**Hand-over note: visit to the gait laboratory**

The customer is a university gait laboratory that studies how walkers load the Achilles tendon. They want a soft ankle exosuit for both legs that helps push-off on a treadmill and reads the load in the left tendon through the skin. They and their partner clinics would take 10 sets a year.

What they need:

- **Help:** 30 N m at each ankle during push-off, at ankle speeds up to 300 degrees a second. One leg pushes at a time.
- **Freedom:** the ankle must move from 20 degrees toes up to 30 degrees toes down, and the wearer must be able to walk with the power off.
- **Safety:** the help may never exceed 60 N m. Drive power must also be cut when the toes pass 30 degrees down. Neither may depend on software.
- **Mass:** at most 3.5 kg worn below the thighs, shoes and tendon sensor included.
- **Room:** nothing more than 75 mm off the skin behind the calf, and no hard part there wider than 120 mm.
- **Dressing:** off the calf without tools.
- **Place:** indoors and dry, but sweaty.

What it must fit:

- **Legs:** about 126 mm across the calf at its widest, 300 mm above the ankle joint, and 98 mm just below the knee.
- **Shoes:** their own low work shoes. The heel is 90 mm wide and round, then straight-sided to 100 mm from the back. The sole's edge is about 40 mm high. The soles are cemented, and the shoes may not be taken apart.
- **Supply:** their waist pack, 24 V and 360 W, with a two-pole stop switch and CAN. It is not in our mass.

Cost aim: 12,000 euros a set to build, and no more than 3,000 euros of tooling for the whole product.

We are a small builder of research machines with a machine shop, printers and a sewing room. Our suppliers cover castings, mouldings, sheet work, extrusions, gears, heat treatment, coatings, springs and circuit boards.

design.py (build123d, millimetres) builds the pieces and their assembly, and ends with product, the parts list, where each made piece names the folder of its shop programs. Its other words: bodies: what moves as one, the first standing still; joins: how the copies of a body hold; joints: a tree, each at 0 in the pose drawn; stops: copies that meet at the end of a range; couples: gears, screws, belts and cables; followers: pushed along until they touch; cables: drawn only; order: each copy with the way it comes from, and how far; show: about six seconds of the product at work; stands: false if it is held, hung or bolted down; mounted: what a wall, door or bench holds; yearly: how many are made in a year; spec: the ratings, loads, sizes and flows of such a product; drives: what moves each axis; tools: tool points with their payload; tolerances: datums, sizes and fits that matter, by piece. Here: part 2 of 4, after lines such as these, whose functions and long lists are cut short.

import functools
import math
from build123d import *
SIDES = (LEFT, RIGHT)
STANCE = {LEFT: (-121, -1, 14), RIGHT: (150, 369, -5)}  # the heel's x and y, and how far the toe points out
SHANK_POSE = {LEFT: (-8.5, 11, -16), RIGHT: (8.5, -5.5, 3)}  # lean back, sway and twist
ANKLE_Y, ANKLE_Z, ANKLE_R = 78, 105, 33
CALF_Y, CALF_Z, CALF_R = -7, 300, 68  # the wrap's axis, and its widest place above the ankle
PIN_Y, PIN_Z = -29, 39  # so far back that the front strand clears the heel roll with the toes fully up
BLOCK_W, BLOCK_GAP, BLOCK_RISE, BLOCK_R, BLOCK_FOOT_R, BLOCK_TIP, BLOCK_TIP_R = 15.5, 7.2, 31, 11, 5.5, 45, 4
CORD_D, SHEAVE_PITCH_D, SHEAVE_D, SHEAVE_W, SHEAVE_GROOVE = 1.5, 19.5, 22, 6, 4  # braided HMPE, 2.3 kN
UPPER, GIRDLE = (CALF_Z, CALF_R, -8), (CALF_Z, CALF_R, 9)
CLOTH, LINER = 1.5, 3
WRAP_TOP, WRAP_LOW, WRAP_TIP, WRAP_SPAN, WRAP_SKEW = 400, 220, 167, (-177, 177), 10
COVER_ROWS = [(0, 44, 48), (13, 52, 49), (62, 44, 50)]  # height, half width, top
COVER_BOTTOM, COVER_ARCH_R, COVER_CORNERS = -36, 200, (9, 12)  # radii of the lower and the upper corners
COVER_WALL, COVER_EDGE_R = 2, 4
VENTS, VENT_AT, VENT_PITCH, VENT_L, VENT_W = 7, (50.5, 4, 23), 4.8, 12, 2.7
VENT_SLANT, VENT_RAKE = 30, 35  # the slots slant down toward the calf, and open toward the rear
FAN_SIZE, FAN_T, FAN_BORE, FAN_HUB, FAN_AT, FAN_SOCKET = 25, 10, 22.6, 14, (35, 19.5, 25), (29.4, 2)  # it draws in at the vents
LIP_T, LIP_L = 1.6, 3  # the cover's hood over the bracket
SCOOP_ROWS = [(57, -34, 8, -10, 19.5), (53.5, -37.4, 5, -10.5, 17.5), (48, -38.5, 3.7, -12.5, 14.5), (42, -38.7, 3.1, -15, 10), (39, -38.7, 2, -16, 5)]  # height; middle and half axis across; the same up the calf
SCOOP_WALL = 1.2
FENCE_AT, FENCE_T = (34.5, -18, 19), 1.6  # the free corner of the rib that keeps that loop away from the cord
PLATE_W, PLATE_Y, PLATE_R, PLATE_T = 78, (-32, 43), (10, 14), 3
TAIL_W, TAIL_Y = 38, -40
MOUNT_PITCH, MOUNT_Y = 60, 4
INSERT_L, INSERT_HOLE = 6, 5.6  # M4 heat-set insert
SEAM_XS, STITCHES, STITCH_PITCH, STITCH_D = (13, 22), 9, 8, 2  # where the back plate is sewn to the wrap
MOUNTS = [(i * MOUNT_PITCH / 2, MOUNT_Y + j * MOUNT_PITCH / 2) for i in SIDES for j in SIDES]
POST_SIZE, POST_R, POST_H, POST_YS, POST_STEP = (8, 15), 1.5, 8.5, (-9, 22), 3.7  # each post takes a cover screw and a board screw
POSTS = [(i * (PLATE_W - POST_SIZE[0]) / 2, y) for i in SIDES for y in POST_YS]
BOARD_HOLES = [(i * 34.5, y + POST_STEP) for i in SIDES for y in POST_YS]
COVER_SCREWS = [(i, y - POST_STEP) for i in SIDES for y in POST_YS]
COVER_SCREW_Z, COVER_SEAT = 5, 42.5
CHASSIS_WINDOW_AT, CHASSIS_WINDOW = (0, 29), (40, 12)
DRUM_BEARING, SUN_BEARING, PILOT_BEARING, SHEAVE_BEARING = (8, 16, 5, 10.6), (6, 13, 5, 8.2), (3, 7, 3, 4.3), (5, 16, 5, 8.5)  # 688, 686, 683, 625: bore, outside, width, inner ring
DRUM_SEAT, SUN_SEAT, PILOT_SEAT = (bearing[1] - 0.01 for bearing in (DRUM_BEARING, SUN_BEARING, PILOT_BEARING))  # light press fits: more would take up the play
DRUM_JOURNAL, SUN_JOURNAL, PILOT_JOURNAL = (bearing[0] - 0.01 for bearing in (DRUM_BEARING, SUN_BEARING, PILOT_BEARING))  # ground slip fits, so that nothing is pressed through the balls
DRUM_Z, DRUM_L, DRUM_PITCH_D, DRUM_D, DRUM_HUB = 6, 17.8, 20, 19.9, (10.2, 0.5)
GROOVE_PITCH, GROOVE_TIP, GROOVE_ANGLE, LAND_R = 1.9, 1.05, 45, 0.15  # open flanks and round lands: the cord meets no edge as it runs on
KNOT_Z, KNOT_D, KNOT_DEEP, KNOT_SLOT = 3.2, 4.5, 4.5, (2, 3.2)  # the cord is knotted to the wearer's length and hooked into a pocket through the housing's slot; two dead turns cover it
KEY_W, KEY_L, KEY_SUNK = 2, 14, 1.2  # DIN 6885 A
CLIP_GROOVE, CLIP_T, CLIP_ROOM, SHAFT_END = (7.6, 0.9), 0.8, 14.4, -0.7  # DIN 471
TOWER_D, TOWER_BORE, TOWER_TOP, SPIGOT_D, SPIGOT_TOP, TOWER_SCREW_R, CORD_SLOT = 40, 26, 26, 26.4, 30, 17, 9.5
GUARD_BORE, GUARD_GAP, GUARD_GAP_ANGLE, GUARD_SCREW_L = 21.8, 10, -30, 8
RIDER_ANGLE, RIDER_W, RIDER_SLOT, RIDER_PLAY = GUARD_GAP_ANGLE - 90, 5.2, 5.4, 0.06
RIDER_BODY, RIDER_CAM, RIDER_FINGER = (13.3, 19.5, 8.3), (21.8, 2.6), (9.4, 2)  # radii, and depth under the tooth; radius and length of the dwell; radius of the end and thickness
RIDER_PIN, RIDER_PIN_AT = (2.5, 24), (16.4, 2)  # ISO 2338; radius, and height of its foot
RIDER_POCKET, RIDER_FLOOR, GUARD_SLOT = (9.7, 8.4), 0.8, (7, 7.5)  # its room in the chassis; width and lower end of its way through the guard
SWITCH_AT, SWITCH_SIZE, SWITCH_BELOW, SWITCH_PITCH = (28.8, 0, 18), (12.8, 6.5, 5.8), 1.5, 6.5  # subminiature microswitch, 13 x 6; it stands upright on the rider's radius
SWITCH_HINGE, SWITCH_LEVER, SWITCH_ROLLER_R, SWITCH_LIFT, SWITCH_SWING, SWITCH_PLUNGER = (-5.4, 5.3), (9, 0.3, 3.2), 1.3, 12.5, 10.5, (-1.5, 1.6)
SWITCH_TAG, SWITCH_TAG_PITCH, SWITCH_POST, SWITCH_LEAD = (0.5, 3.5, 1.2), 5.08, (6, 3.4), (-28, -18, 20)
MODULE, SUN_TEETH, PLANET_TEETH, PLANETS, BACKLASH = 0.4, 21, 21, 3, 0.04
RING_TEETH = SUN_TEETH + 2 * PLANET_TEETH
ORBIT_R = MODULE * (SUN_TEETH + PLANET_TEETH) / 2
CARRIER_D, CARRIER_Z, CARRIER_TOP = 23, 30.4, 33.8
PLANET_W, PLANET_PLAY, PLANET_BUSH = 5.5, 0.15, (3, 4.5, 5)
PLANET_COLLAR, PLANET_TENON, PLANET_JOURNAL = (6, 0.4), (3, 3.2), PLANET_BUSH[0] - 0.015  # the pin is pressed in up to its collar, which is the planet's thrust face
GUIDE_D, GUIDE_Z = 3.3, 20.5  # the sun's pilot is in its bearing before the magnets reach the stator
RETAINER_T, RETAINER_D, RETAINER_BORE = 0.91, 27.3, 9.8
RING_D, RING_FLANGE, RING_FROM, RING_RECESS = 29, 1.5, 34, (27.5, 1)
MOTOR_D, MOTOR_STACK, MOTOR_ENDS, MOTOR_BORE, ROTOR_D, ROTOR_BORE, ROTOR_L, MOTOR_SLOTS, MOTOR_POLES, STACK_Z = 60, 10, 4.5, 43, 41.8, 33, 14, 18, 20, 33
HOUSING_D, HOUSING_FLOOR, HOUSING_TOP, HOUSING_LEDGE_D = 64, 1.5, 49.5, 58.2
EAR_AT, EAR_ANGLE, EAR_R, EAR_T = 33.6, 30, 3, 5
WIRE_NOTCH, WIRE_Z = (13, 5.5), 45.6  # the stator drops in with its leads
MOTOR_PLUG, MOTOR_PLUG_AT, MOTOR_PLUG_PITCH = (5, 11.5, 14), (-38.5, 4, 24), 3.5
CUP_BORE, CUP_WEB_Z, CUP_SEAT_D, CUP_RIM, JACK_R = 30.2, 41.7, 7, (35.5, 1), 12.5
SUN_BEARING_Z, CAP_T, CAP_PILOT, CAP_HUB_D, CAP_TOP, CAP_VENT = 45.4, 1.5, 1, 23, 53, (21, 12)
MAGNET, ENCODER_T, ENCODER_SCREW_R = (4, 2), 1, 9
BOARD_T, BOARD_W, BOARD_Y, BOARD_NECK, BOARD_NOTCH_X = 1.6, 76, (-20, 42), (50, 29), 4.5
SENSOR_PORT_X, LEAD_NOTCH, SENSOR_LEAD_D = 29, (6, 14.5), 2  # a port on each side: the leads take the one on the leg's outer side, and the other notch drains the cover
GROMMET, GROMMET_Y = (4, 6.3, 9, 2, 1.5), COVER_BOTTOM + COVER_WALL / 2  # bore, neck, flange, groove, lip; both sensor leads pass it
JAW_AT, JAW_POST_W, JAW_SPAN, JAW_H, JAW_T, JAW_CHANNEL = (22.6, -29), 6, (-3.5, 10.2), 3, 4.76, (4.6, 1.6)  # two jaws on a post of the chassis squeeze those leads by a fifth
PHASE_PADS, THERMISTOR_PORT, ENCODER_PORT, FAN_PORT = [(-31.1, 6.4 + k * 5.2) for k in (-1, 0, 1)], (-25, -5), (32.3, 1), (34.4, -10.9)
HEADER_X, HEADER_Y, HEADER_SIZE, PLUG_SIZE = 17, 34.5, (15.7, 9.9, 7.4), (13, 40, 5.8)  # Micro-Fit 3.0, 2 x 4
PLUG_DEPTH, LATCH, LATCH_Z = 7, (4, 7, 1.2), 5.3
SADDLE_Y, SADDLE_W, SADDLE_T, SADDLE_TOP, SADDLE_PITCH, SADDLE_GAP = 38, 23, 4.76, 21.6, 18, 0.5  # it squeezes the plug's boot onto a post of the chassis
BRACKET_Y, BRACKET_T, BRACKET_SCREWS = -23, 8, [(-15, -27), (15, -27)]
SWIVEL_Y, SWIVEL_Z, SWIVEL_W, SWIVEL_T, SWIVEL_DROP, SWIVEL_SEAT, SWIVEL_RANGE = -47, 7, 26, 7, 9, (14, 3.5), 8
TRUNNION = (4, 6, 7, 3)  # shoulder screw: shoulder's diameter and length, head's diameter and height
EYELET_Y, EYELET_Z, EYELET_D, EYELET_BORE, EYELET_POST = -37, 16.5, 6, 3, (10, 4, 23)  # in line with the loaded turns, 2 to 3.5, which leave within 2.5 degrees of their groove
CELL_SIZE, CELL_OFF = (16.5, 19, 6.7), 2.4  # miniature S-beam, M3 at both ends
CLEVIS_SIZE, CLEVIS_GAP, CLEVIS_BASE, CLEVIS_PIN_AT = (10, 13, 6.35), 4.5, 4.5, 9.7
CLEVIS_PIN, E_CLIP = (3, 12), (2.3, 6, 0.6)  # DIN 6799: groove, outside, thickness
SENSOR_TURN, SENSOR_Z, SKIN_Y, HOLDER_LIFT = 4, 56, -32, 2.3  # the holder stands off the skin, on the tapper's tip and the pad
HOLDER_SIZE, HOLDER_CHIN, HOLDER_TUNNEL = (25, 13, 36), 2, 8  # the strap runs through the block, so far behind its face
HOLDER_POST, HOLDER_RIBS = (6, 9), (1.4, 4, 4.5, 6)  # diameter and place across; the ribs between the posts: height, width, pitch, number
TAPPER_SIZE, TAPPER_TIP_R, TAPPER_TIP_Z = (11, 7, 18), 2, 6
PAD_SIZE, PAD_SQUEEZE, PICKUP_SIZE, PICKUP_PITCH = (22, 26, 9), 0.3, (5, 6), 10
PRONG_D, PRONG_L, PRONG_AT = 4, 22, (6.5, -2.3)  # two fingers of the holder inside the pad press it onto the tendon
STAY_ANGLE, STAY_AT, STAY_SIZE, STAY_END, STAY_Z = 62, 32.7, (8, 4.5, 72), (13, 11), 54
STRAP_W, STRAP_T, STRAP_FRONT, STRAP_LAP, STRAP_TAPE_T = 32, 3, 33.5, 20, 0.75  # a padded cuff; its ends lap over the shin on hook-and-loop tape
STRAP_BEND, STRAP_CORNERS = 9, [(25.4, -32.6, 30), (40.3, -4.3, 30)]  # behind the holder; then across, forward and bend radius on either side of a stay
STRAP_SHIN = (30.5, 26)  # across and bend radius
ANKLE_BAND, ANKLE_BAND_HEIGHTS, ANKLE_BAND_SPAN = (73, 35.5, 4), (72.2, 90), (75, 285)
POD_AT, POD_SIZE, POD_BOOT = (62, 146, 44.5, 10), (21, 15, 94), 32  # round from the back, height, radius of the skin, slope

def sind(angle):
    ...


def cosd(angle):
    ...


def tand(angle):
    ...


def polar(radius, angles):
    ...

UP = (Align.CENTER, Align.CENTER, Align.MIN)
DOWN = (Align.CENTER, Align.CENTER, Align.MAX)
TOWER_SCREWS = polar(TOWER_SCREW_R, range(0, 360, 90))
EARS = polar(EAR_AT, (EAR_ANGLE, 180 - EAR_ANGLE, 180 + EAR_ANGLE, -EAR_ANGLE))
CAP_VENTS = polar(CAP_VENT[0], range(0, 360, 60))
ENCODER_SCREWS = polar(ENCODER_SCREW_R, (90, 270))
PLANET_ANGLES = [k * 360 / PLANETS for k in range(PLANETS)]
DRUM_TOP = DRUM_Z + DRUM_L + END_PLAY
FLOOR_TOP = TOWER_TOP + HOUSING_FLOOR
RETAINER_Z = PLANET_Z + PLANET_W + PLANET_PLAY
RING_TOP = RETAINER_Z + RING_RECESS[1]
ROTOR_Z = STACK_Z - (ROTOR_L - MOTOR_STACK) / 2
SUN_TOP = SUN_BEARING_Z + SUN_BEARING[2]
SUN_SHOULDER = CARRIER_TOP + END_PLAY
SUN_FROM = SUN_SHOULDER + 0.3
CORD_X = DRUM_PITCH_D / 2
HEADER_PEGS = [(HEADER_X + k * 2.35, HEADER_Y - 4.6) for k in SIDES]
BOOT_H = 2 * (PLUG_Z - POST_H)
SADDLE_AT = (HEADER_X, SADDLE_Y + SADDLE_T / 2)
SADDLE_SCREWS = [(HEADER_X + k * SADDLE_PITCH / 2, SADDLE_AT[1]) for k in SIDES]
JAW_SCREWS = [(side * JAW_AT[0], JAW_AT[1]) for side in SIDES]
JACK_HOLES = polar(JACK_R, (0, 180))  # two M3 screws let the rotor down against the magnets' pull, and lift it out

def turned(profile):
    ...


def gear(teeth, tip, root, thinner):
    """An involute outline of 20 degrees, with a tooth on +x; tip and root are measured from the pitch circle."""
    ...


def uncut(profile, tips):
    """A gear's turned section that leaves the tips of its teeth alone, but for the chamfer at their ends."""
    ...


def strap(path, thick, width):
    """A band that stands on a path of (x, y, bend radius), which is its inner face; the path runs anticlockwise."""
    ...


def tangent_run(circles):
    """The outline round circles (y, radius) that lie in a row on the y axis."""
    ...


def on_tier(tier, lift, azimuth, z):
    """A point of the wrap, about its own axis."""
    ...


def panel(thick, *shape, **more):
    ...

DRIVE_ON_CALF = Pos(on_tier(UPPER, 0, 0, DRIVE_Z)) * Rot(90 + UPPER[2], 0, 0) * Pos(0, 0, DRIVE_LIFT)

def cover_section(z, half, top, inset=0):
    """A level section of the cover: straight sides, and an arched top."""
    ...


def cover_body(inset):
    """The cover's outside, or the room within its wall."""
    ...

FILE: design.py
def scoop(more):
    """The finger scoop: a ramp over the motor's rim, into a deep oval well beside it."""
    with BuildPart() as well:
        for z, x, wide, y, high in SCOOP_ROWS:
            with BuildSketch(Plane((x, y, z - more))):
                Ellipse(wide + more, high + more)
        loft()
    return well.part


def cover_screws():
    return [Pos(side * COVER_SEAT, y, COVER_SCREW_Z) * Rot(0, side * 90, 0) for side, y in COVER_SCREWS]


FAN_PLACE = Pos(FAN_AT) * Rot(0, 90, 0)


def fan_socket():
    """A duct from the fan's rim out to the vents."""
    outside, deep = FAN_SOCKET
    with BuildPart() as duct:
        with BuildSketch(Plane.XY.offset(FAN_T - deep)):
            RectangleRounded(outside, outside, 2)
            RectangleRounded(FAN_BORE, FAN_BORE, 4, mode=Mode.SUBTRACT)
        extrude(amount=FAN_T)
        Box(FAN_SIZE + 0.3, FAN_SIZE + 0.3, FAN_T, align=UP, mode=Mode.SUBTRACT)
    return duct.part


def make_cover():
    with BuildPart() as room:
        add(cover_body(COVER_WALL))
        add(scoop(SCOOP_WALL), mode=Mode.SUBTRACT)
        with Locations(*((side * (PLATE_W / 2 + 5.15), y, 0) for side, y in COVER_SCREWS)):
            Box(10, 10, 4 * COVER_SCREW_Z + 1, mode=Mode.SUBTRACT)  # pads behind the screws
        add(FAN_PLACE * fan_socket(), mode=Mode.SUBTRACT)
        with Locations(FENCE_AT):
            Box(FENCE_T, 20, 45, align=(Align.CENTER, Align.MAX, Align.MIN), mode=Mode.SUBTRACT)
    with BuildPart() as cover:
        add(cover_body(0))
        add(scoop(0), mode=Mode.SUBTRACT)
        with Locations((0, COVER_BOTTOM + 1, PLATE_T + 0.3)):
            Box(TAIL_W + 0.6 + 2 * LIP_T, LIP_L + 1, BRACKET_T + LIP_T, align=(Align.CENTER, Align.MAX, Align.MIN))
        add(room.part, mode=Mode.SUBTRACT)
        x, y, z = VENT_AT
        for side in SIDES:  # the air leaves on the left, over the bridge
            with BuildSketch(Plane((side * x, y, z), x_dir=(0, 1, 0), z_dir=(side * cosd(VENT_RAKE), 0, sind(VENT_RAKE)))):
                with Locations(*((k * VENT_PITCH, 0) for k in range(VENTS))):
                    SlotOverall(VENT_L, VENT_W, rotation=side * (90 - VENT_SLANT))
            extrude(amount=VENT_L / 2 + 1, both=True, mode=Mode.SUBTRACT)
        with BuildSketch(Plane.XZ.offset(-BRACKET_Y)):  # the way out for bracket, cord and sensor leads
            Rectangle(TAIL_W + 0.6, 2 * (PLATE_T + BRACKET_T + 0.3))
            Rectangle(TAIL_W + 5, 2 * (PLATE_T + 0.3))
            with GridLocations(2 * SENSOR_PORT_X, 0, 2, 1):
                SlotOverall(2 * LEAD_NOTCH[1], LEAD_NOTCH[0], rotation=90)
            with Locations((CORD_X, 0)):
                Rectangle(EYELET_POST[0] + 0.6, 2 * (EYELET_POST[2] + 0.3))
        extrude(amount=20, mode=Mode.SUBTRACT)
        with Locations((HEADER_X, COVER_ROWS[0][2], 0)):
            Box(PLUG_SIZE[0] + 0.6, 14, 2 * (POST_H + BOOT_H + 0.3), mode=Mode.SUBTRACT)  # it goes on over the clamped plug
        with Locations(*cover_screws()):
            Cylinder(3.2, 12, align=UP, mode=Mode.SUBTRACT)
            Cylinder(1.7, 5, align=DOWN, mode=Mode.SUBTRACT)
    return cover.part


def make_back_plate():
    """The saddle between the flat chassis and the round calf."""
    z, half, top = COVER_ROWS[0]
    with BuildPart() as plate:
        loft([cover_section(-18, half - 5, top - 1, 2), cover_section(z, half, top, 0.5)], ruled=True)
        calf = [on_tier(UPPER, 0, 90, h) for h in (CALF_Z - 10, WRAP_TOP + 10)]
        add(DRIVE_ON_CALF.inverse() * turned([(0, calf[0].Z), *((2 * p.X, p.Z) for p in calf), (0, calf[1].Z)]), mode=Mode.SUBTRACT)
        Hole(CLIP_ROOM / 2 + 1, 1.2)  # room for the shaft's end; its floor keeps the cloth away
        with Locations(*((side * x, MOUNT_Y) for side in SIDES for x in SEAM_XS)):
            Box(STITCH_D + 0.6, STITCHES * STITCH_PITCH - 4, 0.8, align=DOWN, mode=Mode.SUBTRACT)  # the thread lies below the chassis
            with GridLocations(0, STITCH_PITCH, 1, STITCHES):
                Hole(STITCH_D / 2)
        with Locations(*MOUNTS):
            Hole(INSERT_HOLE / 2, INSERT_L + 1)
    return plate.part


def chassis_outline():
    with BuildSketch() as plate:
        with Locations((0, sum(PLATE_Y) / 2)):
            Rectangle(PLATE_W, PLATE_Y[1] - PLATE_Y[0])
        for end, radius in zip((0, -1), PLATE_R):
            fillet(plate.vertices().group_by(Axis.Y)[end], radius)
        with Locations((0, TAIL_Y / 2)):
            RectangleRounded(TAIL_W, -TAIL_Y, 2)
        fillet(plate.vertices().filter_by(lambda v: abs(abs(v.X) - TAIL_W / 2) + abs(v.Y - PLATE_Y[0]) < 0.01), 3.5)
    return plate.sketch


PILOT_D, CLIP_Z, LEAD_IN, COUNTERSINK = TOWER_BORE - 0.04, DRUM_Z - DRUM_BEARING[2], 0.3, 6.8


def rider_pocket():
    with BuildSketch() as pocket:
        with PolarLocations((TOWER_BORE + RIDER_POCKET[0]) / 2 + 0.1, 1, RIDER_ANGLE):
            RectangleRounded(*RIDER_POCKET, 1.7)
    return pocket.sketch


def make_chassis():
    with BuildPart() as chassis:
        with BuildSketch():
            add(chassis_outline())
            with Locations(CHASSIS_WINDOW_AT):
                SlotOverall(*CHASSIS_WINDOW, mode=Mode.SUBTRACT)
        extrude(amount=PLATE_T)
        with BuildSketch():
            with Locations(*POSTS):
                RectangleRounded(*POST_SIZE, POST_R)
            with Locations(SADDLE_AT):
                RectangleRounded(SADDLE_W, SADDLE_T, POST_R)
            with Locations(*JAW_SCREWS):
                RectangleRounded(JAW_POST_W, JAW_T, POST_R)
        extrude(amount=POST_H)
        extrude(Pos(0, 0, RIDER_FLOOR) * rider_pocket(), amount=PLATE_T, mode=Mode.SUBTRACT)
        add(turned([(0, 0), (PILOT_D, 0), (PILOT_D, DRUM_Z, LEAD_IN), (0, DRUM_Z)]))  # pilot of the drum housing
        add(turned([(0, 0), (CLIP_ROOM, 0), (CLIP_ROOM, CLIP_Z), (DRUM_SEAT, CLIP_Z), (DRUM_SEAT, DRUM_Z - LEAD_IN), (DRUM_SEAT + 2 * LEAD_IN, DRUM_Z), (0, DRUM_Z)]), mode=Mode.SUBTRACT)
        with Locations(*MOUNTS):
            Hole(2.25)
        with Locations(*BOARD_HOLES, *SADDLE_SCREWS, *JAW_SCREWS):
            Hole(1.25)
        with Locations(*(Pos(x, y) * Rot(180, 0, 0) for x, y in TOWER_SCREWS + BRACKET_SCREWS)):
            CounterSinkHole(1.7, COUNTERSINK / 2, PLATE_T, 90)
        with Locations(*cover_screws()):
            Cylinder(1.5, COVER_SEAT - PLATE_W / 2 + POST_SIZE[0] + 1, align=DOWN, mode=Mode.SUBTRACT)
    return chassis.part


BEARING_TOP = DRUM_TOP + DRUM_BEARING[2]
DRUM_HOUSING = [(TOWER_BORE, PLATE_T, 0.4), (TOWER_D, PLATE_T, 0.3), (TOWER_D, TOWER_TOP, 0.3), (SPIGOT_D - 0.02, TOWER_TOP), (SPIGOT_D - 0.02, SPIGOT_TOP, 0.4), (CLIP_ROOM, SPIGOT_TOP), (CLIP_ROOM, BEARING_TOP),
                (DRUM_SEAT, BEARING_TOP), (DRUM_SEAT, DRUM_TOP, 0.3), (TOWER_BORE, DRUM_TOP)]
CORD_SLOT_TOP = DRUM_TOP - DRUM_HUB[1]
RIDER_ROOF = CORD_SLOT_TOP  # it stops the rider with its tooth still in the groove
RIDER_PIN_XY, RIDER_PIN_SEAT = polar(RIDER_PIN_AT[0], [RIDER_ANGLE]), RIDER_PIN[0] - 0.02
TOWER_TAP, TOWER_DRILL = 6.5, 8.5  # depths of the screw holes in both faces


def cord_slot():
    with BuildSketch() as slot:
        with Locations((CORD_X - 1, -TOWER_D / 2 + 3)):
            SlotCenterToCenter(TOWER_D / 2, CORD_SLOT, rotation=90)
    return slot.sketch


def rider_slot():
    with BuildSketch() as slot:
        with PolarLocations(RIDER_PIN_AT[0], 1, RIDER_ANGLE):
            SlotCenterToCenter((TOWER_D - TOWER_BORE) / 2 + 1, RIDER_SLOT)
    return slot.sketch


def guard_line(angle):
    """The screw that keeps the guard from turning, z pointing out; it stands opposite the guard's gap."""
    return Rot(0, 0, angle) * Pos(0, 0, DRUM_Z + DRUM_L / 2) * Rot(0, -90, 0)


GUARD_SCREW_AT = guard_line(GUARD_GAP_ANGLE) * Pos(0, 0, TOWER_D / 2)  # its head seats in the housing, so that its tip ends within the guard's wall
GUARD_NOTCH = 3.1


def make_drum_housing():
    with BuildPart() as housing:
        add(turned(DRUM_HOUSING))
        extrude(Pos(0, 0, PLATE_T) * cord_slot(), amount=CORD_SLOT_TOP - PLATE_T, mode=Mode.SUBTRACT)
        extrude(rider_slot(), amount=RIDER_ROOF, mode=Mode.SUBTRACT)
        with Locations(*RIDER_PIN_XY):
            Hole(RIDER_PIN_SEAT / 2)
        for z, align, thread, core in ((PLATE_T, UP, 3, 2.5), (TOWER_TOP, DOWN, 2.5, 2.05)):
            with Locations(*((x, y, z) for x, y in TOWER_SCREWS)):
                Cylinder(thread / 2, TOWER_TAP, align=align, mode=Mode.SUBTRACT)
                Cylinder(core / 2, TOWER_DRILL, align=align, mode=Mode.SUBTRACT)
        with Locations(GUARD_SCREW_AT):
            CounterSinkHole(1.5, COUNTERSINK / 2, TOWER_D / 2, 90)
    return housing.part


GUARD_D = TOWER_BORE - 0.1
GUARD = [(GUARD_BORE, DRUM_Z), (GUARD_D, DRUM_Z, 0.3), (GUARD_D, DRUM_Z + DRUM_L, 0.5), (GUARD_BORE, DRUM_Z + DRUM_L)]


def guard_slot():
    with BuildSketch(Plane.XZ) as slot:
        with Locations((0, GUARD_SLOT[1])):
            RectangleRounded(GUARD_SLOT[0], DRUM_L + 1, 1.7, align=(Align.CENTER, Align.MIN))
    return slot.sketch


def make_cord_guard():
    with BuildPart() as guard:
        add(turned(GUARD))
        with Locations((TOWER_BORE / 2, 0)):
            Box(GUARD_GAP, GUARD_GAP, 4 * DRUM_TOP, mode=Mode.SUBTRACT)
        extrude(guard_slot(), amount=TOWER_D, mode=Mode.SUBTRACT)
        with Locations(guard_line(0)):
            Cylinder(GUARD_NOTCH / 2, TOWER_D, align=UP, mode=Mode.SUBTRACT)
    return guard.part


DRUM_BORE, GROOVE_ROOT = DRUM_BEARING[0] + 0.02, DRUM_PITCH_D - CORD_D
GROOVE_TURNS = 8.5  # from the knot: 2 dead, 3 for the ankle's range, 2 for the rider and for the run-down after it trips; the rest runs out through the drum's end
DRUM = [(DRUM_BORE, 0, 0.3), (DRUM_HUB[0], 0), (DRUM_HUB[0], DRUM_HUB[1]), (DRUM_D, DRUM_HUB[1]),
        (DRUM_D, DRUM_L - DRUM_HUB[1]), (DRUM_HUB[0], DRUM_L - DRUM_HUB[1]), (DRUM_HUB[0], DRUM_L), (DRUM_BORE, DRUM_L, 0.3)]
DRUM_KEYWAY = DRUM_BEARING[0] / 2 - KEY_SUNK + KEY_W + 0.1


def groove_half(radius):
    """Half the groove's width at that radius."""
    return GROOVE_TIP / 2 + (radius - GROOVE_ROOT / 2) * tand(GROOVE_ANGLE / 2)


def knot_slot():
    """The cord's way from its pocket into the groove; the knot can't pass it."""
    with BuildSketch(Plane.YZ.offset(KNOT_SLOT[1] - DRUM_D / 2)) as slot:
        with Locations((DRUM_D / 4, KNOT_Z)):
            SlotCenterToCenter(DRUM_D / 2, KNOT_SLOT[0])
    return slot.sketch


def make_drum():
    """The groove is left-handed and passes -x at the height of the knot's pocket."""
    root, crest = GROOVE_ROOT / 2, DRUM_D / 2 + 0.02
    shoulder = crest - LAND_R * (1 - sind(GROOVE_ANGLE / 2))
    mouth = groove_half(shoulder) + LAND_R * cosd(GROOVE_ANGLE / 2)
    with BuildPart() as turn:
        with BuildLine():
            Helix(GROOVE_PITCH, GROOVE_PITCH, root, lefthand=True)
        with BuildSketch(Plane.XZ):
            with BuildLine():
                Polyline(*((r, k * groove_half(r)) for r, k in ((shoulder, -1), (root, -1), (root, 1), (shoulder, 1))))
                for k in SIDES:
                    RadiusArc((shoulder, k * groove_half(shoulder)), (crest, k * mouth), -k * LAND_R)
                Line((crest, -mouth), (crest, mouth))
            make_face()
        sweep(is_frenet=True)
    with BuildPart() as drum:
        add(turned(DRUM), rotation=(0, 0, -90))
        for k in range(1, 12):
            add(Pos(0, 0, KNOT_Z + (GROOVE_TURNS - k) * GROOVE_PITCH) * turn.part, mode=Mode.SUBTRACT)
        Box(DRUM_KEYWAY, KEY_W, 3 * DRUM_L, align=(Align.MIN, Align.CENTER, Align.CENTER), mode=Mode.SUBTRACT)
        with Locations(Location((KNOT_DEEP - DRUM_D / 2, 0, KNOT_Z), (0, -90, 0))):
            Cylinder(KNOT_D / 2, DRUM_D, align=UP, mode=Mode.SUBTRACT)
        extrude(knot_slot(), amount=-DRUM_D, mode=Mode.SUBTRACT)
    return drum.part


RIDER_AHEAD, RIDER_BORE = -RIDER_ANGLE / 360, RIDER_PIN[0] + 0.1  # turns from where the cord runs on


def rider_outline():
    (inner, outer, low), (end, dwell), (tip, finger) = RIDER_BODY, RIDER_CAM, RIDER_FINGER
    half = groove_half(tip) - RIDER_PLAY
    neck = tip + (finger / 2 - half) / tand(GROOVE_ANGLE / 2)
    hollows = (inner, -finger / 2), (outer, dwell - low + end - outer)
    with BuildSketch() as rider:
        Polygon((tip, -half), (neck, -finger / 2), hollows[0], (inner, -low), (end, -low), (end, dwell - low), hollows[1], (outer, finger / 2), (neck, finger / 2), (tip, half), align=None)
        fillet(rider.vertices().filter_by(lambda v: any(math.dist((v.X, v.Y), p) < 0.01 for p in hollows)), 1.3)
    return rider.sketch


def make_groove_rider():
    """Flat: x runs out from the drum's axis, y along it from the tooth. A ramp of 45 degrees on its back presses the switch's lever aside, and the dwell below it slides past the lever."""
    with BuildPart() as rider:
        extrude(rider_outline(), amount=RIDER_W / 2, both=True)
        with Locations(Location((RIDER_PIN_AT[0], 0, 0), (90, 0, 0))):
            Cylinder(RIDER_BORE / 2, 3 * RIDER_BODY[2], mode=Mode.SUBTRACT)
    return rider.part


SWITCH_PLACE = Rot(0, 0, RIDER_ANGLE) * Plane(SWITCH_AT, x_dir=(0, 0, -1), z_dir=(0, 1, 0)).location  # its lever faces the rider
SWITCH_HOLES = [(k * SWITCH_PITCH / 2, 0) for k in SIDES]
SWITCH_SCREWS = [SWITCH_PLACE * Pos(x, y, -SWITCH_SIZE[2] / 2) * Rot(180, 0, 0) for x, y in SWITCH_HOLES]


def make_limit_switch():
    """About the middle of its two holes; the lever lies at +y."""
    x, d = SWITCH_PLUNGER
    with BuildPart() as case:
        with Locations((0, -SWITCH_BELOW)):
            Box(*SWITCH_SIZE, align=(Align.CENTER, Align.MIN, Align.CENTER))
            chamfer(case.edges().filter_by(Axis.Z), 0.4)
            with GridLocations(SWITCH_TAG_PITCH, 0, 3, 1):
                Box(*SWITCH_TAG, align=(Align.CENTER, Align.MAX, Align.CENTER))
        with Locations(*SWITCH_HOLES):
            Hole(1)
        with Locations((x, SWITCH_SIZE[1] - SWITCH_BELOW)):
            Box(d + 0.9, 5.6, d + 0.1, mode=Mode.SUBTRACT)
        with Locations(SWITCH_HINGE):
            Cylinder(0.65, SWITCH_LEVER[2] + 0.2, mode=Mode.SUBTRACT)
    return case.part


def make_switch_lever():
    """Its end is curled into a simulated roller."""
    (x, d), (length, thick, wide) = SWITCH_PLUNGER, SWITCH_LEVER
    with BuildPart() as lever:
        with BuildSketch(Location(SWITCH_HINGE, SWITCH_LIFT)):
            with Locations((length, 0)):
                Circle(SWITCH_ROLLER_R)
                split(bisect_by=Plane.ZX)
                Rectangle(length, thick, align=(Align.MAX, Align.CENTER))
                Circle(SWITCH_ROLLER_R - thick, mode=Mode.SUBTRACT)
            Circle(0.6)
        extrude(amount=wide / 2, both=True)
        with Locations(Location((x, SWITCH_SIZE[1] - SWITCH_BELOW, 0), (90, 0, 0))):
            Cylinder(d / 2, 2.1)
    return lever.part


PILOT_Z = CARRIER_TOP - PILOT_BEARING[2]
CARRIER = [(0, SHAFT_END), (DRUM_JOURNAL, SHAFT_END, 0.3), (DRUM_JOURNAL, CLIP_Z - CLIP_GROOVE[1]), (CLIP_GROOVE[0], CLIP_Z - CLIP_GROOVE[1]), (CLIP_GROOVE[0], CLIP_Z), (DRUM_JOURNAL, CLIP_Z),
           (DRUM_JOURNAL, BEARING_TOP), (DRUM_HUB[0], BEARING_TOP), (DRUM_HUB[0], CARRIER_Z), (CARRIER_D, CARRIER_Z, 0.3), (CARRIER_D, CARRIER_TOP, 0.3), (PILOT_SEAT, CARRIER_TOP, 0.2),
           (PILOT_SEAT, PILOT_Z), (PILOT_BEARING[1] - 1.2, PILOT_Z), (PILOT_BEARING[1] - 1.2, PILOT_Z - 0.5), (GUIDE_D, PILOT_Z - 0.5), (GUIDE_D, GUIDE_Z - 0.5), (0, GUIDE_Z - 1.5)]
KEY_AT = Pos(DRUM_BEARING[0] / 2 - KEY_SUNK, 0, DRUM_Z + DRUM_L / 2) * Rot(0, 90, 0)
PIN_SEAT = PLANET_TENON[0] - 0.02


def make_carrier():
    with BuildPart() as carrier:
        add(turned(CARRIER))
        with BuildSketch(Plane(KEY_AT)):
            SlotOverall(KEY_L, KEY_W)
        extrude(amount=KEY_W, mode=Mode.SUBTRACT)
        with Locations(*polar(ORBIT_R, PLANET_ANGLES)):
            Hole(PIN_SEAT / 2)
    return carrier.part


PIN_TOP = RETAINER_Z - CARRIER_TOP - 0.3
PLANET_PIN = [(0, -PLANET_TENON[1]), (PLANET_TENON[0], -PLANET_TENON[1], 0.3), (PLANET_TENON[0], 0), (PLANET_COLLAR[0], 0), PLANET_COLLAR, (PLANET_JOURNAL, PLANET_COLLAR[1]), (PLANET_JOURNAL, PIN_TOP, 0.3), (0, PIN_TOP)]


def make_planet_pin():
    return turned(PLANET_PIN)


def make_retainer():
    """Bonded into the ring gear's recess: it keeps the planets on their pins, and 1 g of NLGI 2 gear grease in the mesh."""
    with BuildPart() as ring:
        with BuildSketch():
            Circle(RETAINER_D / 2)
            Circle(RETAINER_BORE / 2, mode=Mode.SUBTRACT)
        extrude(amount=RETAINER_T)
    return ring.part


PLANET_D, SUN_D, PLANET_BORE = MODULE * (PLANET_TEETH + 2), MODULE * (SUN_TEETH + 2), PLANET_BUSH[1]
PLANET = [(PLANET_BORE, 0, 0.2), (PLANET_D, 0), (PLANET_D, PLANET_W), (PLANET_BORE, PLANET_W, 0.2)]


def make_planet():
    with BuildPart() as planet:
        extrude(gear(PLANET_TEETH, MODULE, 1.25 * MODULE, BACKLASH), amount=PLANET_W)
        add(turned(uncut(PLANET, PLANET_D)), mode=Mode.INTERSECT)
    return planet.part


CUP_SHAFT_D, MAGNET_SEAT = CUP_SEAT_D + 0.04, MAGNET[0] + 0.1  # the press fit in the cup's reamed bore carries the motor's torque
SUN_SHAFT = [(0, GUIDE_Z), (PILOT_JOURNAL, GUIDE_Z, 0.8), (PILOT_JOURNAL, SUN_SHOULDER), (PILOT_BEARING[3], SUN_SHOULDER), (PILOT_BEARING[3], SUN_FROM), (SUN_D, SUN_FROM, 0.6), (SUN_D, CUP_WEB_Z),
             (CUP_SHAFT_D, CUP_WEB_Z), (CUP_SHAFT_D, SUN_BEARING_Z, 0.15), (SUN_JOURNAL, SUN_BEARING_Z), (SUN_JOURNAL, SUN_TOP, 0.3), (MAGNET_SEAT, SUN_TOP),
             (MAGNET_SEAT, SUN_TOP - MAGNET[1] / 2), (0, SUN_TOP - MAGNET[1] / 2)]


def make_sun_shaft():
    with BuildPart() as shaft:
        extrude(gear(SUN_TEETH, MODULE, 1.25 * MODULE, BACKLASH), amount=SUN_TOP)
        add(turned(uncut(SUN_SHAFT, SUN_D)), mode=Mode.INTERSECT)
    return shaft.part


RING_BORE = MODULE * (RING_TEETH - 1.7)
RING_GEAR = [(SPIGOT_D, FLOOR_TOP, 0.3), (TOWER_D, FLOOR_TOP, 0.2), (TOWER_D, FLOOR_TOP + RING_FLANGE, 0.2), (RING_D, FLOOR_TOP + RING_FLANGE), (RING_D, RING_TOP, 0.2), (RING_RECESS[0], RING_TOP),
             (RING_RECESS[0], RETAINER_Z), (RING_BORE - 0.2, RETAINER_Z), (RING_BORE - 0.2, RING_FROM), (SPIGOT_D, RING_FROM)]


def ring_teeth():
    return gear(RING_TEETH, 1.25 * MODULE, (MODULE * RING_TEETH - RING_BORE) / 2, -BACKLASH)


def make_ring_gear():
    with BuildPart() as ring:
        add(turned(RING_GEAR))
        extrude(ring_teeth(), amount=2 * RING_TOP, mode=Mode.SUBTRACT)
        with Locations(*TOWER_SCREWS):
            Hole(1.35)
    return ring.part


CUP_TOP = ROTOR_Z + ROTOR_L
ROTOR_CUP = [(CUP_BORE, ROTOR_Z, 0.3), (ROTOR_BORE - 0.04, ROTOR_Z, 0.3), (ROTOR_BORE - 0.04, CUP_TOP), (CUP_RIM[0], CUP_TOP), (CUP_RIM[0], CUP_TOP + CUP_RIM[1]), (RING_D, CUP_TOP + CUP_RIM[1]), (RING_D, CUP_TOP),
             (CUP_SEAT_D, CUP_TOP), (CUP_SEAT_D, CUP_WEB_Z, 0.3), (CUP_BORE, CUP_WEB_Z)]


def make_rotor_cup():
    with BuildPart() as cup:
        add(turned(ROTOR_CUP))
        with Locations(*JACK_HOLES):
            Hole(1.5)
    return cup.part


EAR_D = 2 * (EAR_AT + EAR_R) + 0.6  # the flange from which the ears are milled
STATOR_BORE = MOTOR_D + 0.05
MOTOR_HOUSING = [(SPIGOT_D + 0.02, TOWER_TOP, 0.3), (HOUSING_D, TOWER_TOP, 0.5), (HOUSING_D, HOUSING_TOP - EAR_T), (EAR_D, HOUSING_TOP - EAR_T), (EAR_D, HOUSING_TOP), (STATOR_BORE, HOUSING_TOP, 0.4),
                 (STATOR_BORE, STACK_Z), (HOUSING_LEDGE_D, STACK_Z), (HOUSING_LEDGE_D, FLOOR_TOP), (SPIGOT_D + 0.02, FLOOR_TOP)]

def eared():
    """The outline that the motor housing's rim and its end cap share."""
    with BuildSketch() as rim:
        Circle(HOUSING_D / 2)
        with Locations(*EARS):
            Circle(EAR_R)
        fillet(rim.vertices().filter_by(lambda v: abs(math.hypot(v.X, v.Y) - HOUSING_D / 2) < 0.01 and abs(v.Y) > 1), 3.5)
    return rim.sketch


def make_motor_housing():
    with BuildPart() as housing:
        add(turned(MOTOR_HOUSING))
        extrude(eared(), amount=CAP_TOP, mode=Mode.INTERSECT)
        with Locations(*EARS):
            Hole(1.25)
        with Locations(*TOWER_SCREWS):
            Hole(1.35)
        with Locations((-HOUSING_D / 2, 0, HOUSING_TOP)):
            Box(10, WIRE_NOTCH[0], 2 * WIRE_NOTCH[1], mode=Mode.SUBTRACT)
    return housing.part


END_CAP = [(SUN_SEAT, SUN_BEARING_Z, 0.3), (CAP_HUB_D, SUN_BEARING_Z, 0.3), (CAP_HUB_D, HOUSING_TOP - CAP_PILOT), (STATOR_BORE - 0.03, HOUSING_TOP - CAP_PILOT, 0.3), (STATOR_BORE - 0.03, HOUSING_TOP),
           (EAR_D, HOUSING_TOP), (EAR_D, HOUSING_TOP + CAP_T), (CAP_HUB_D, HOUSING_TOP + CAP_T), (CAP_HUB_D, CAP_TOP, 0.2), (SUN_BEARING[1] - 1.6, CAP_TOP), (SUN_BEARING[1] - 1.6, SUN_TOP), (SUN_SEAT, SUN_TOP)]


def make_end_cap():
    with BuildPart() as cap:
        add(turned(END_CAP))
        extrude(eared(), amount=CAP_TOP, mode=Mode.INTERSECT)
        with Locations(*EARS):
            Hole(1.35)
        with Locations(*CAP_VENTS):
            Hole(CAP_VENT[1] / 2)
        with Locations(*ENCODER_SCREWS):
            Hole(1)
    return cap.part


def make_stator():
    with BuildPart() as stack:
        Cylinder(MOTOR_D / 2, MOTOR_STACK, align=UP)
        Hole(MOTOR_BORE / 2)
        with PolarLocations(MOTOR_BORE / 2, MOTOR_SLOTS):
            Box(2.4, 1.2, MOTOR_STACK, align=UP, mode=Mode.SUBTRACT)
    return stack.part


def make_windings():
    """One end of the coils, standing on the stack."""
    outer, inner = MOTOR_D - 3.6, MOTOR_BORE + 2.6
    with BuildPart() as coils:
        add(turned([(inner, 0), (outer, 0), (outer, MOTOR_ENDS, 1.3), (inner, MOTOR_ENDS, 1.3)]))
        with Locations((0, 0, MOTOR_ENDS)):
            with PolarLocations((outer + inner) / 4, MOTOR_SLOTS, 180 / MOTOR_SLOTS):
                Box(8, 0.9, 1.5 * MOTOR_ENDS, mode=Mode.SUBTRACT)
    return coils.part


def make_rotor():
    with BuildPart() as rotor:
        Cylinder(ROTOR_D / 2, ROTOR_L, align=UP)
        Hole(ROTOR_BORE / 2)
        with PolarLocations(ROTOR_D / 2, MOTOR_POLES):
            Box(4.8, 0.5, ROTOR_L, align=UP, mode=Mode.SUBTRACT)
    return rotor.part


def make_encoder():
    with BuildPart() as module:
        Cylinder(CAP_HUB_D / 2, ENCODER_T, align=UP)
        Box(5, 4.4, 1, align=DOWN)
        with Locations((7.5, 0, ENCODER_T)):
            Box(4, 8, 1.5, align=UP)
        with Locations(*ENCODER_SCREWS):
            Hole(1.1)
    return module.part


def board_outline():
    with BuildSketch() as outline:
        for width, top in ((BOARD_W, BOARD_NECK[1]), (BOARD_NECK[0], BOARD_Y[1])):
            with Locations((0, (BOARD_Y[0] + top) / 2)):
                Rectangle(width, top - BOARD_Y[0])
        with Locations((0, BOARD_Y[0])):
            SlotCenterToCenter(-2 * BOARD_Y[0], TOWER_D + 1.5, rotation=90, mode=Mode.SUBTRACT)
        with Locations((BOARD_NOTCH_X, HEADER_Y)):
            Rectangle(BOARD_W, BOARD_W, align=(Align.MIN, Align.MIN), mode=Mode.SUBTRACT)  # for the plug's saddle
        fillet(outline.vertices().filter_by(lambda v: abs(v.Y) > 1), 1.5)
    return outline.sketch


def make_drive_board():
    with BuildPart() as board:
        extrude(board_outline(), amount=BOARD_T)
        with Locations(*BOARD_HOLES):
            Hole(1.35)
        with Locations(*PHASE_PADS):
            Hole(0.775)
        with Locations(*HEADER_PEGS):
            Hole(1.5)
    return board.part


def make_header():
    """Its mouth is at y = 0."""
    with BuildPart() as header:
        Box(*HEADER_SIZE, align=(Align.CENTER, Align.MAX, Align.MIN))
        with Locations((0, 0, HEADER_SIZE[2] / 2)):
            Box(PLUG_SIZE[0], 2 * PLUG_DEPTH, PLUG_SIZE[2], mode=Mode.SUBTRACT)
    return header.part


def make_motor_plug():
    with BuildPart() as pair:
        with BuildSketch():
            RectangleRounded(*MOTOR_PLUG[:2], 2)
        extrude(amount=MOTOR_PLUG[2])
    return pair.part


def make_grommet():
    bore, neck, flange, wall, lip = GROMMET
    half = [(neck, wall / 2), (flange, wall / 2), (flange, wall / 2 + lip, 0.5), (bore, wall / 2 + lip, 0.4)]
    return turned([*half, *((d, -z, *edge) for d, z, *edge in reversed(half))])


def make_plug():
    """The soft boot begins behind the latch."""
    boot = PLUG_DEPTH + SADDLE_Y - HEADER_Y - 0.3
    with BuildPart() as plug:
        Box(PLUG_SIZE[0], boot, PLUG_SIZE[2], align=(Align.CENTER, Align.MIN, Align.CENTER))
        with BuildSketch(Plane.XZ.offset(-boot)):
            RectangleRounded(PLUG_SIZE[0], BOOT_H, 1.5)
        extrude(amount=boot - PLUG_SIZE[1])
        with Locations((0, PLUG_DEPTH + 1, LATCH_Z)):
            Box(LATCH[0], 1, LATCH_Z, align=DOWN)
        with Locations((0, boot - 0.7, LATCH_Z)):
            Box(*LATCH, align=(Align.CENTER, Align.MAX, Align.MAX))
    return plug.part


def make_plug_saddle():
    """Flat: y is the drive's z. Its feet stay clear of the post, so that the screws squeeze the boot."""
    with BuildPart() as saddle:
        with BuildSketch() as bridge:
            with Locations((0, SADDLE_TOP)):
                Rectangle(SADDLE_W, SADDLE_TOP - POST_H - SADDLE_GAP, align=(Align.CENTER, Align.MAX))
            RectangleRounded(PLUG_SIZE[0] + 0.3, 2 * (POST_H + BOOT_H), 1, mode=Mode.SUBTRACT)
        extrude(amount=SADDLE_T)
        with Locations(*(Location((k * SADDLE_PITCH / 2, 0, SADDLE_T / 2), (-90, 0, 0)) for k in SIDES)):
            Cylinder(1.35, 2 * SADDLE_TOP, align=UP, mode=Mode.SUBTRACT)
    return saddle.part


def make_lead_clamp_jaw():
    """Flat, about its screw; the two jaws close at y = 0, and their heels lie along the anchor bracket."""
    with BuildPart() as jaw:
        with BuildSketch():
            with Locations((JAW_SPAN[0], 0)):
                Rectangle(JAW_SPAN[1] - JAW_SPAN[0], JAW_H, align=Align.MIN)
            with Locations((SENSOR_PORT_X - JAW_AT[0], 0)):
                RectangleRounded(*JAW_CHANNEL, 0.5, mode=Mode.SUBTRACT)
        extrude(amount=JAW_T)
        with Locations(Location((0, 0, JAW_T / 2), (90, 0, 0))):
            Cylinder(1.35, 4 * JAW_H, mode=Mode.SUBTRACT)
    return jaw.part


def make_fan_frame():
    """The air leaves at z = 0, between the struts."""
    with BuildPart() as frame:
        with BuildSketch():
            RectangleRounded(FAN_SIZE, FAN_SIZE, 2)
            Circle(FAN_BORE / 2, mode=Mode.SUBTRACT)
            with GridLocations(FAN_SIZE - 5, FAN_SIZE - 5, 2, 2):
                Circle(1.4, mode=Mode.SUBTRACT)
        extrude(amount=FAN_T)
        with BuildSketch():
            Circle(FAN_HUB / 2)
            with PolarLocations((FAN_BORE + FAN_HUB) / 4, 3, -90):
                Rectangle(6, 3)
        extrude(amount=1.8)
    return frame.part


def make_fan_rotor():
    with BuildPart() as rotor:
        with Locations((0, 0, FAN_T / 2 + 0.8)):
            Cylinder(FAN_HUB / 2, FAN_T - 2.8)
            with PolarLocations((FAN_BORE + FAN_HUB) / 4 - 1.1, 7):
                Box(4.8, 0.6, 7, rotation=(40, 0, 0))
    return rotor.part


BRACKET_W, BRACKET_GAP = TAIL_W - 0.2, SWIVEL_W + 0.4
BRACKET_END = SWIVEL_Y - BRACKET_T / 2
TRUNNION_HOLE = TRUNNION[0] + 0.03


def switch_post():
    with BuildSketch(mode=Mode.PRIVATE) as post:
        with Locations(Rot(0, 0, RIDER_ANGLE) * Pos(SWITCH_AT[0], SWITCH_SIZE[2] / 2)):
            RectangleRounded(*SWITCH_POST, 1, align=(Align.CENTER, Align.MIN))
    return post.sketch


def bracket_fork():
    with BuildSketch() as fork:
        with Locations((0, (BRACKET_Y + BRACKET_END) / 2)):
            RectangleRounded(BRACKET_W, BRACKET_Y - BRACKET_END, 1.5)
        with Locations((0, TAIL_Y + 0.5)):
            RectangleRounded(BRACKET_GAP, 20, 2.5, align=(Align.CENTER, Align.MAX), mode=Mode.SUBTRACT)
    return fork.sketch


def eyelet_post():
    return Pos(CORD_X, EYELET_Y) * RectangleRounded(*EYELET_POST[:2], 1, mode=Mode.PRIVATE)


def make_anchor_bracket():
    fork, posts = bracket_fork(), eyelet_post() + switch_post()
    with BuildPart() as bracket:
        extrude(Pos(0, 0, PLATE_T) * fork, amount=BRACKET_T)
        extrude(Pos(0, 0, PLATE_T) * posts, amount=EYELET_POST[2] - PLATE_T)
        with Locations(*SWITCH_SCREWS):
            Cylinder(0.8, 2 * SWITCH_SIZE[2], align=DOWN, mode=Mode.SUBTRACT)
        with Locations(Location((CORD_X, EYELET_Y, EYELET_Z), (90, 0, 0))):
            Cylinder(EYELET_D / 2, EYELET_POST[1], mode=Mode.SUBTRACT)
        with Locations(Location((0, SWIVEL_Y, SWIVEL_Z), (0, 90, 0))):
            Cylinder(TRUNNION_HOLE / 2, 2 * TAIL_W, mode=Mode.SUBTRACT)
        with Locations(*BRACKET_SCREWS):
            Hole(1.5)
    return bracket.part


def make_eyelet():
    d, length = EYELET_D - 0.05, EYELET_POST[1]
    return turned([(EYELET_BORE, -length, 0.9), (d, -length, 0.3), (d, 0), (d + 2, 0), (d + 2, 1.5, 0.4), (EYELET_BORE, 1.5, 1.2)])


def swivel_outline():
    with BuildSketch() as stirrup:
        with Locations((0, SWIVEL_T / 2)):
            RectangleRounded(SWIVEL_W, SWIVEL_T / 2 + SWIVEL_DROP, 0.8, align=(Align.CENTER, Align.MAX))
        with Locations((0, SWIVEL_SEAT[1] - SWIVEL_DROP)):
            RectangleRounded(SWIVEL_SEAT[0], 20, 1.7, align=(Align.CENTER, Align.MIN), mode=Mode.SUBTRACT)
    return stirrup.sketch


def make_swivel():
    """The stirrup that lets the load cell line up with the cord; turned over, it suits the other leg."""
    with BuildPart() as swivel:
        extrude(swivel_outline(), amount=SWIVEL_T / 2, both=True)
        with Locations(Rot(0, 90, 0)):
            Cylinder(1.5, 2 * SWIVEL_W, mode=Mode.SUBTRACT)
        with Locations(Location((CELL_OFF, 0, 0), (90, 0, 0))):
            Cylinder(1.7, 4 * SWIVEL_DROP, mode=Mode.SUBTRACT)
    return swivel.part


CELL_THREAD = 4


def make_load_cell():
    """Hangs from y = 0. Side covers shut the flexure in; the lead leaves at +x."""
    w, h, t = CELL_SIZE
    with BuildPart() as cell:
        with Locations((0, -h / 2)):
            Box(w - 4, h, t - 1)
            Box(w, h - 4, t)
        chamfer(cell.edges().filter_by(Axis.Z), 0.6)
        with Locations(Location((w / 2, -4, 0), (0, 90, 0))):
            Cylinder(1.6, 2.5, align=UP)
        with Locations(Rot(90, 0, 0), Location((0, -h, 0), (-90, 0, 0))):
            Cylinder(1.5, CELL_THREAD + 1, align=UP, mode=Mode.SUBTRACT)
    return cell.part


def clevis_outline():
    with BuildSketch() as fork:
        RectangleRounded(*CLEVIS_SIZE[:2], 1, align=(Align.CENTER, Align.MAX))
        with Locations((0, -CLEVIS_BASE)):
            RectangleRounded(CLEVIS_GAP, 2 * CLEVIS_SIZE[1], 1.7, align=(Align.CENTER, Align.MAX), mode=Mode.SUBTRACT)
    return fork.sketch


def make_cord_clevis():
    w, _, t = CLEVIS_SIZE
    with BuildPart() as clevis:
        extrude(clevis_outline(), amount=t / 2, both=True)
        with Locations(Rot(90, 0, 0)):
            Cylinder(1.5, CLEVIS_BASE + 2, align=UP, mode=Mode.SUBTRACT)
        with Locations(Location((0, -CLEVIS_PIN_AT, 0), (0, 90, 0))):
            Cylinder(CLEVIS_PIN[0] / 2, 2 * w, mode=Mode.SUBTRACT)
    return clevis.part


def make_cord_pin():
    """It takes the spliced eye of a ready-made cord."""
    (d, length), (groove, _, thick), seat = CLEVIS_PIN, E_CLIP, -CLEVIS_SIZE[0] - 0.2
    d -= 0.03
    return turned([(0, -length), (d, -length, 0.3), (d, seat - thick - 0.05), (groove, seat - thick - 0.05), (groove, seat), (d, seat), (d, 0), (5, 0), (5, 1, 0.3), (0, 1)])


def make_e_clip():
    groove, outside, thick = E_CLIP
    with BuildPart() as clip:
        with BuildSketch():
            Circle(outside / 2)
            Circle(groove / 2, mode=Mode.SUBTRACT)
            Rectangle(outside, 0.85 * groove, align=(Align.MIN, Align.CENTER), mode=Mode.SUBTRACT)
        extrude(amount=thick)
    return clip.part


# ================================================================ tendon sensor
def make_sensor_holder():
    """Its face is at y = 0. The strap is bonded in a slot behind the tapper, under two round posts with ribs between them."""
    (w, deep, h), (post, x), (rib, rib_w, pitch, ribs) = HOLDER_SIZE, HOLDER_POST, HOLDER_RIBS
    with BuildPart() as holder:
        Box(w, deep, h, align=(Align.CENTER, Align.MAX, Align.CENTER))
        fillet(holder.edges().filter_by(Axis.Z), 1)
        with BuildSketch(Plane.XY.offset(HOLDER_CHIN - h / 2)):
            with Locations(*((k * x, 0.5 - deep) for k in SIDES)):
                Circle(post / 2)
        extrude(amount=h - HOLDER_CHIN)
        with BuildSketch(Plane.XZ.offset(deep)):
            with GridLocations(rib_w + 1, pitch, 2, ribs):
                Rectangle(rib_w, pitch / 2)
        extrude(amount=rib)
        with Locations(*((k * PRONG_AT[0], PRONG_AT[1], -h / 2) for k in SIDES)):
            Cylinder(PRONG_D / 2, PRONG_L, align=DOWN)
        chamfer(holder.edges().group_by(Axis.Z)[0], 0.8)
        with Locations((0, -HOLDER_TUNNEL)):
            Box(2 * w, STRAP_T + 0.3, STRAP_W + 0.6, align=(Align.CENTER, Align.MAX, Align.CENTER), mode=Mode.SUBTRACT)
        Box(TAPPER_SIZE[0] + 0.3, 2 * TAPPER_SIZE[1], TAPPER_SIZE[2] + 0.3, mode=Mode.SUBTRACT)
        with Locations((0, -TAPPER_SIZE[1] / 2, 0)):
            Cylinder(1.6, h, align=UP, mode=Mode.SUBTRACT)  # for the tapper's leads
    return holder.part


def make_tapper():
    """Its case lies flush in the holder, and its tip stands proud."""
    with BuildPart() as tapper:
        Box(*TAPPER_SIZE, align=(Align.CENTER, Align.MAX, Align.CENTER))
        with Locations(Location((0, 0, TAPPER_TIP_Z), (0, 90, 0))):
            Cylinder(TAPPER_TIP_R, TAPPER_SIZE[0] - 2)
    return tapper.part


PRONG_PLACES = [Location((k * PRONG_AT[0], PAD_SIZE[1] / 2, HOLDER_LIFT + PAD_SQUEEZE - PRONG_AT[1]), (90, 0, 0)) for k in SIDES]  # in the pad, z pointing down their holes
PICKUP_PLACES = [Pos(0, k * PICKUP_PITCH / 2) for k in SIDES]


def make_sensor_pad():
    """Cast in a mould; z = 0 lies on the skin. It is stretched over the prongs and the accelerometers, and keeps the taps in the holder from them."""
    with BuildPart() as pad:
        with BuildSketch():
            RectangleRounded(*PAD_SIZE[:2], 2)
        extrude(amount=PAD_SIZE[2])
        with Locations(*PICKUP_PLACES):
            Hole((PICKUP_SIZE[0] - 0.4) / 2)
        with Locations(*PRONG_PLACES):
            Cylinder((PRONG_D - 0.3) / 2, PAD_SIZE[1], align=UP, mode=Mode.SUBTRACT)
    return pad.part


def make_pickup():
    d, high = PICKUP_SIZE
    return turned([(0, 0), (d, 0, 0.4), (d, high, 0.4), (0, high)])


def make_sensor_stay():
    w, t, length = STAY_SIZE
    with BuildPart() as stay:
        with BuildSketch():
            Rectangle(w, length - 2)
            with GridLocations(0, length - STAY_END[1], 1, 2):
                RectangleRounded(*STAY_END, 3)
        extrude(amount=t)
        chamfer(stay.edges().group_by(Axis.Z)[-1], 0.8)
    return stay.part


def strap_path():
    """From its inner end on the shin, once round the ankle and through the holder, to its outer end."""
    shin, bend = STRAP_SHIN
    side = [(HOLDER_SIZE[0] / 2 + 3.5, SKIN_Y - HOLDER_LIFT - HOLDER_TUNNEL, STRAP_BEND), *STRAP_CORNERS]
    over = STRAP_FRONT + STRAP_T + 2 * STRAP_TAPE_T
    return [(STRAP_LAP / 2, STRAP_FRONT, 0), (-shin, STRAP_FRONT, bend), *((-x, y, r) for x, y, r in reversed(side)), *side, (shin, over, bend), (-STRAP_LAP / 2, over, 0)]


def make_sensor_strap():
    return strap(strap_path(), STRAP_T, STRAP_W)


def make_strap_tape():
    with BuildPart() as tape:
        Box(STRAP_LAP, STRAP_TAPE_T, STRAP_W)
    return tape.part


def make_ankle_band():
    """Padding over the shin, sewn along the strap's upper edge."""
    return panel(CLOTH, ANKLE_BAND, 0, ANKLE_BAND_SPAN, ANKLE_BAND_HEIGHTS)


def make_pod():
    w, t, length = POD_SIZE
    with BuildPart() as pod:
        with BuildSketch():
            RectangleRounded(w, t, t / 2 - 1.5)
        extrude(amount=length / 2, both=True)
        fillet(pod.edges().group_by(Axis.Z)[0] + pod.edges().group_by(Axis.Z)[-1], 4)
        with Locations((0, 0, length / 2 - 1)):
            Cone(5.5, 3.2, POD_BOOT, align=UP)
    return pod.part


def make_electrode_clip():
    with BuildPart() as clip:
        extrude(tangent_run([(-11, 2.5), (10, 4.5)]), amount=4)
        fillet(clip.edges().group_by(Axis.Z)[-1], 1.5)
    return clip.part


# ================================================================ standard parts
def make_screw(kind, d, length):
    """ISO 7380 button, ISO 4762 cap or ISO 10642 countersunk screw."""
    head, high = {"button": (1.9 * d, 0.55 * d), "cap": (1.9 * d, d), "countersunk": (2.24 * d, 0)}[kind]
    top = {"button": [(d, 0), (head, 0), (head, 0.15 * high), (0.85 * head, 0.55 * high), (0.45 * head, high)], "cap": [(d, 0), (head, 0), (head, high, 0.1 * d)], "countersunk": [(d, (d - head) / 2), (head, 0)]}
    with BuildPart() as screw:
        add(turned([(0, -length), (d, -length, 0.12 * d), *top[kind], (0, high)]))
        with BuildSketch(Plane.XY.offset(high)):
            RegularPolygon((0.375 if kind == "cap" else 0.31) * d, 6, major_radius=False)
        extrude(amount=-0.4 * d, mode=Mode.SUBTRACT)
    return screw.part


def make_trunnion():
    d, length, head, high = TRUNNION
    with BuildPart() as screw:
        add(turned([(0, -7), (3, -7, 0.3), (3, -1.5), (2.2, -1.5), (2.2, 0), (d, 0, 0.1), (d, length), (head, length), (head, length + high, 0.3), (0, length + high)]))
        with BuildSketch(Plane.XY.offset(length + high)):
            RegularPolygon(1, 6, major_radius=False)
        extrude(amount=-1.5, mode=Mode.SUBTRACT)
    return screw.part


def make_sleeve(bore, outside, length, edge=0.2):
    return turned([(bore, 0), (outside, 0, edge), (outside, length, edge), (bore, length)])


def make_insert(d, length):
    outside = INSERT_HOLE + 0.08  # its knurl, 6.3 across, melts into the wall
    return turned([(d, -length), (outside, -length, 0.3), (outside, 0), (d, 0)])


def make_tapping_screw(d, length):
    head, high = 1.9 * d, 0.75 * d
    with BuildPart() as screw:
        add(turned([(0, -length), (0.2 * d, -length), (d, 0.8 * d - length), (d, 0), (head, 0), (head, 0.5 * high), (0.65 * head, high), (0, high)]))
        with BuildSketch(Plane.XY.offset(high)):
            Rectangle(d, 0.2 * d)
            Rectangle(0.2 * d, d)
        extrude(amount=-0.4 * d, mode=Mode.SUBTRACT)
    return screw.part


def make_stud(d, length):
    return turned([(0, -length), (d, -length, 0.3), (d, 0, 0.3), (0, 0)])


def make_dowel(d, length):
    return turned([(0, 0), (d, 0, 0.2), (d, length, 0.2), (0, length)])


def make_inner_ring(bearing):
    bore, _, width, ring = bearing
    return turned([(bore, 0, 0.15), (ring, 0), (ring, width), (bore, width, 0.15)])


def make_outer_ring(bearing):
    """With its balls and seals, which lie back from the faces."""
    _, outside, width, ring = bearing
    rim = outside - 0.7 * (ring - bearing[0]) - 0.4
    return turned([(ring + 0.1, 0.3), (rim, 0.3), (rim, 0), (outside, 0, 0.15), (outside, width, 0.15), (rim, width), (rim, width - 0.3), (ring + 0.1, width - 0.3)])


def make_key():
    with BuildPart() as key:
        with BuildSketch():
            SlotOverall(KEY_L, KEY_W)
        extrude(amount=KEY_W)
        chamfer(key.edges().group_by(Axis.Z)[0] + key.edges().group_by(Axis.Z)[-1], 0.2)
    return key.part


def make_circlip():
    inner = CLIP_GROOVE[0] / 2
    with BuildPart() as ring:
        with BuildSketch():
            with Locations((0, 0.3)):
                Circle(inner + 1.2)
            with Locations((0, -2)):
                Rectangle(6.6, 8, align=(Align.CENTER, Align.MAX))
            Circle(inner + 3.2, mode=Mode.INTERSECT)
            Circle(inner, mode=Mode.SUBTRACT)
            Rectangle(1.8, 10, align=(Align.CENTER, Align.MAX), mode=Mode.SUBTRACT)
            with Locations((-2.1, -5.4), (2.1, -5.4)):
                Circle(0.6, mode=Mode.SUBTRACT)
        extrude(amount=CLIP_T)
    return ring.part


def make_inline_plug(d, length):
    return turned([(0, 0), (0.55 * d, 0), (0.8 * d, 0.2 * length), (d, 0.2 * length), (d, 0.48 * length), (0.85 * d, 0.48 * length), (0.85 * d, 0.52 * length), (d, 0.52 * length), (d, 0.8 * length), (0.8 * d, 0.8 * length),
                   (0.55 * d, length), (0, length)])


# ================================================================ where things stand
def on_boot(side):
    x, y, toe_out = STANCE[side]
    return Pos(x, y, 0) * Rot(0, 0, toe_out)


def on_ankle(side):
    return on_boot(side) * Pos(0, ANKLE_Y, ANKLE_Z)


def on_shank(side):
    return on_ankle(side) * Rot(*SHANK_POSE[side])


def on_calf(side):
    return on_shank(side) * Pos(0, CALF_Y, 0)


def on_drive(side):
    return on_calf(side) * DRIVE_ON_CALF


def facing(azimuth, z, radius, slope):
    """A place on the leg: z points out of the skin and y up the leg."""
    return Rot(0, 0, azimuth) * Pos(0, -radius, z) * Rot(90 + slope, 0, 0)


def seen(frame, other):
    """The origin of the other frame, as the first one sees it."""
    return (frame.inverse() * other).position


def on_block(side):
    """The block points up the cord."""
    pin = on_boot(side) * Pos(0, PIN_Y, PIN_Z) * Rot(90, 90, 0)
    to = seen(pin, on_drive(side) * Pos(0, SWIVEL_Y, (SWIVEL_Z + EYELET_Z) / 2))
    return pin * Rot(0, 0, -math.degrees(math.atan2(to.X, to.Y)))


def on_sheave(side):
    return on_block(side) * Pos(0, BLOCK_RISE, 0)


def on_swivel(side):
    """The load cell points down the cord."""
    pivot = on_drive(side) * Pos(0, SWIVEL_Y, SWIVEL_Z)
    to = seen(pivot, on_sheave(side) * Pos(SHEAVE_PITCH_D / 2, 0))
    return pivot * Rot(-math.degrees(math.atan2(to.Z, -to.Y)), 0, 0) * Rot(0, 90 - 90 * side, 0)


def on_cell(side):
    return on_swivel(side) * Pos(CELL_OFF, -SWIVEL_DROP)


def on_clevis(side):
    return on_cell(side) * Pos(0, -CELL_SIZE[1])
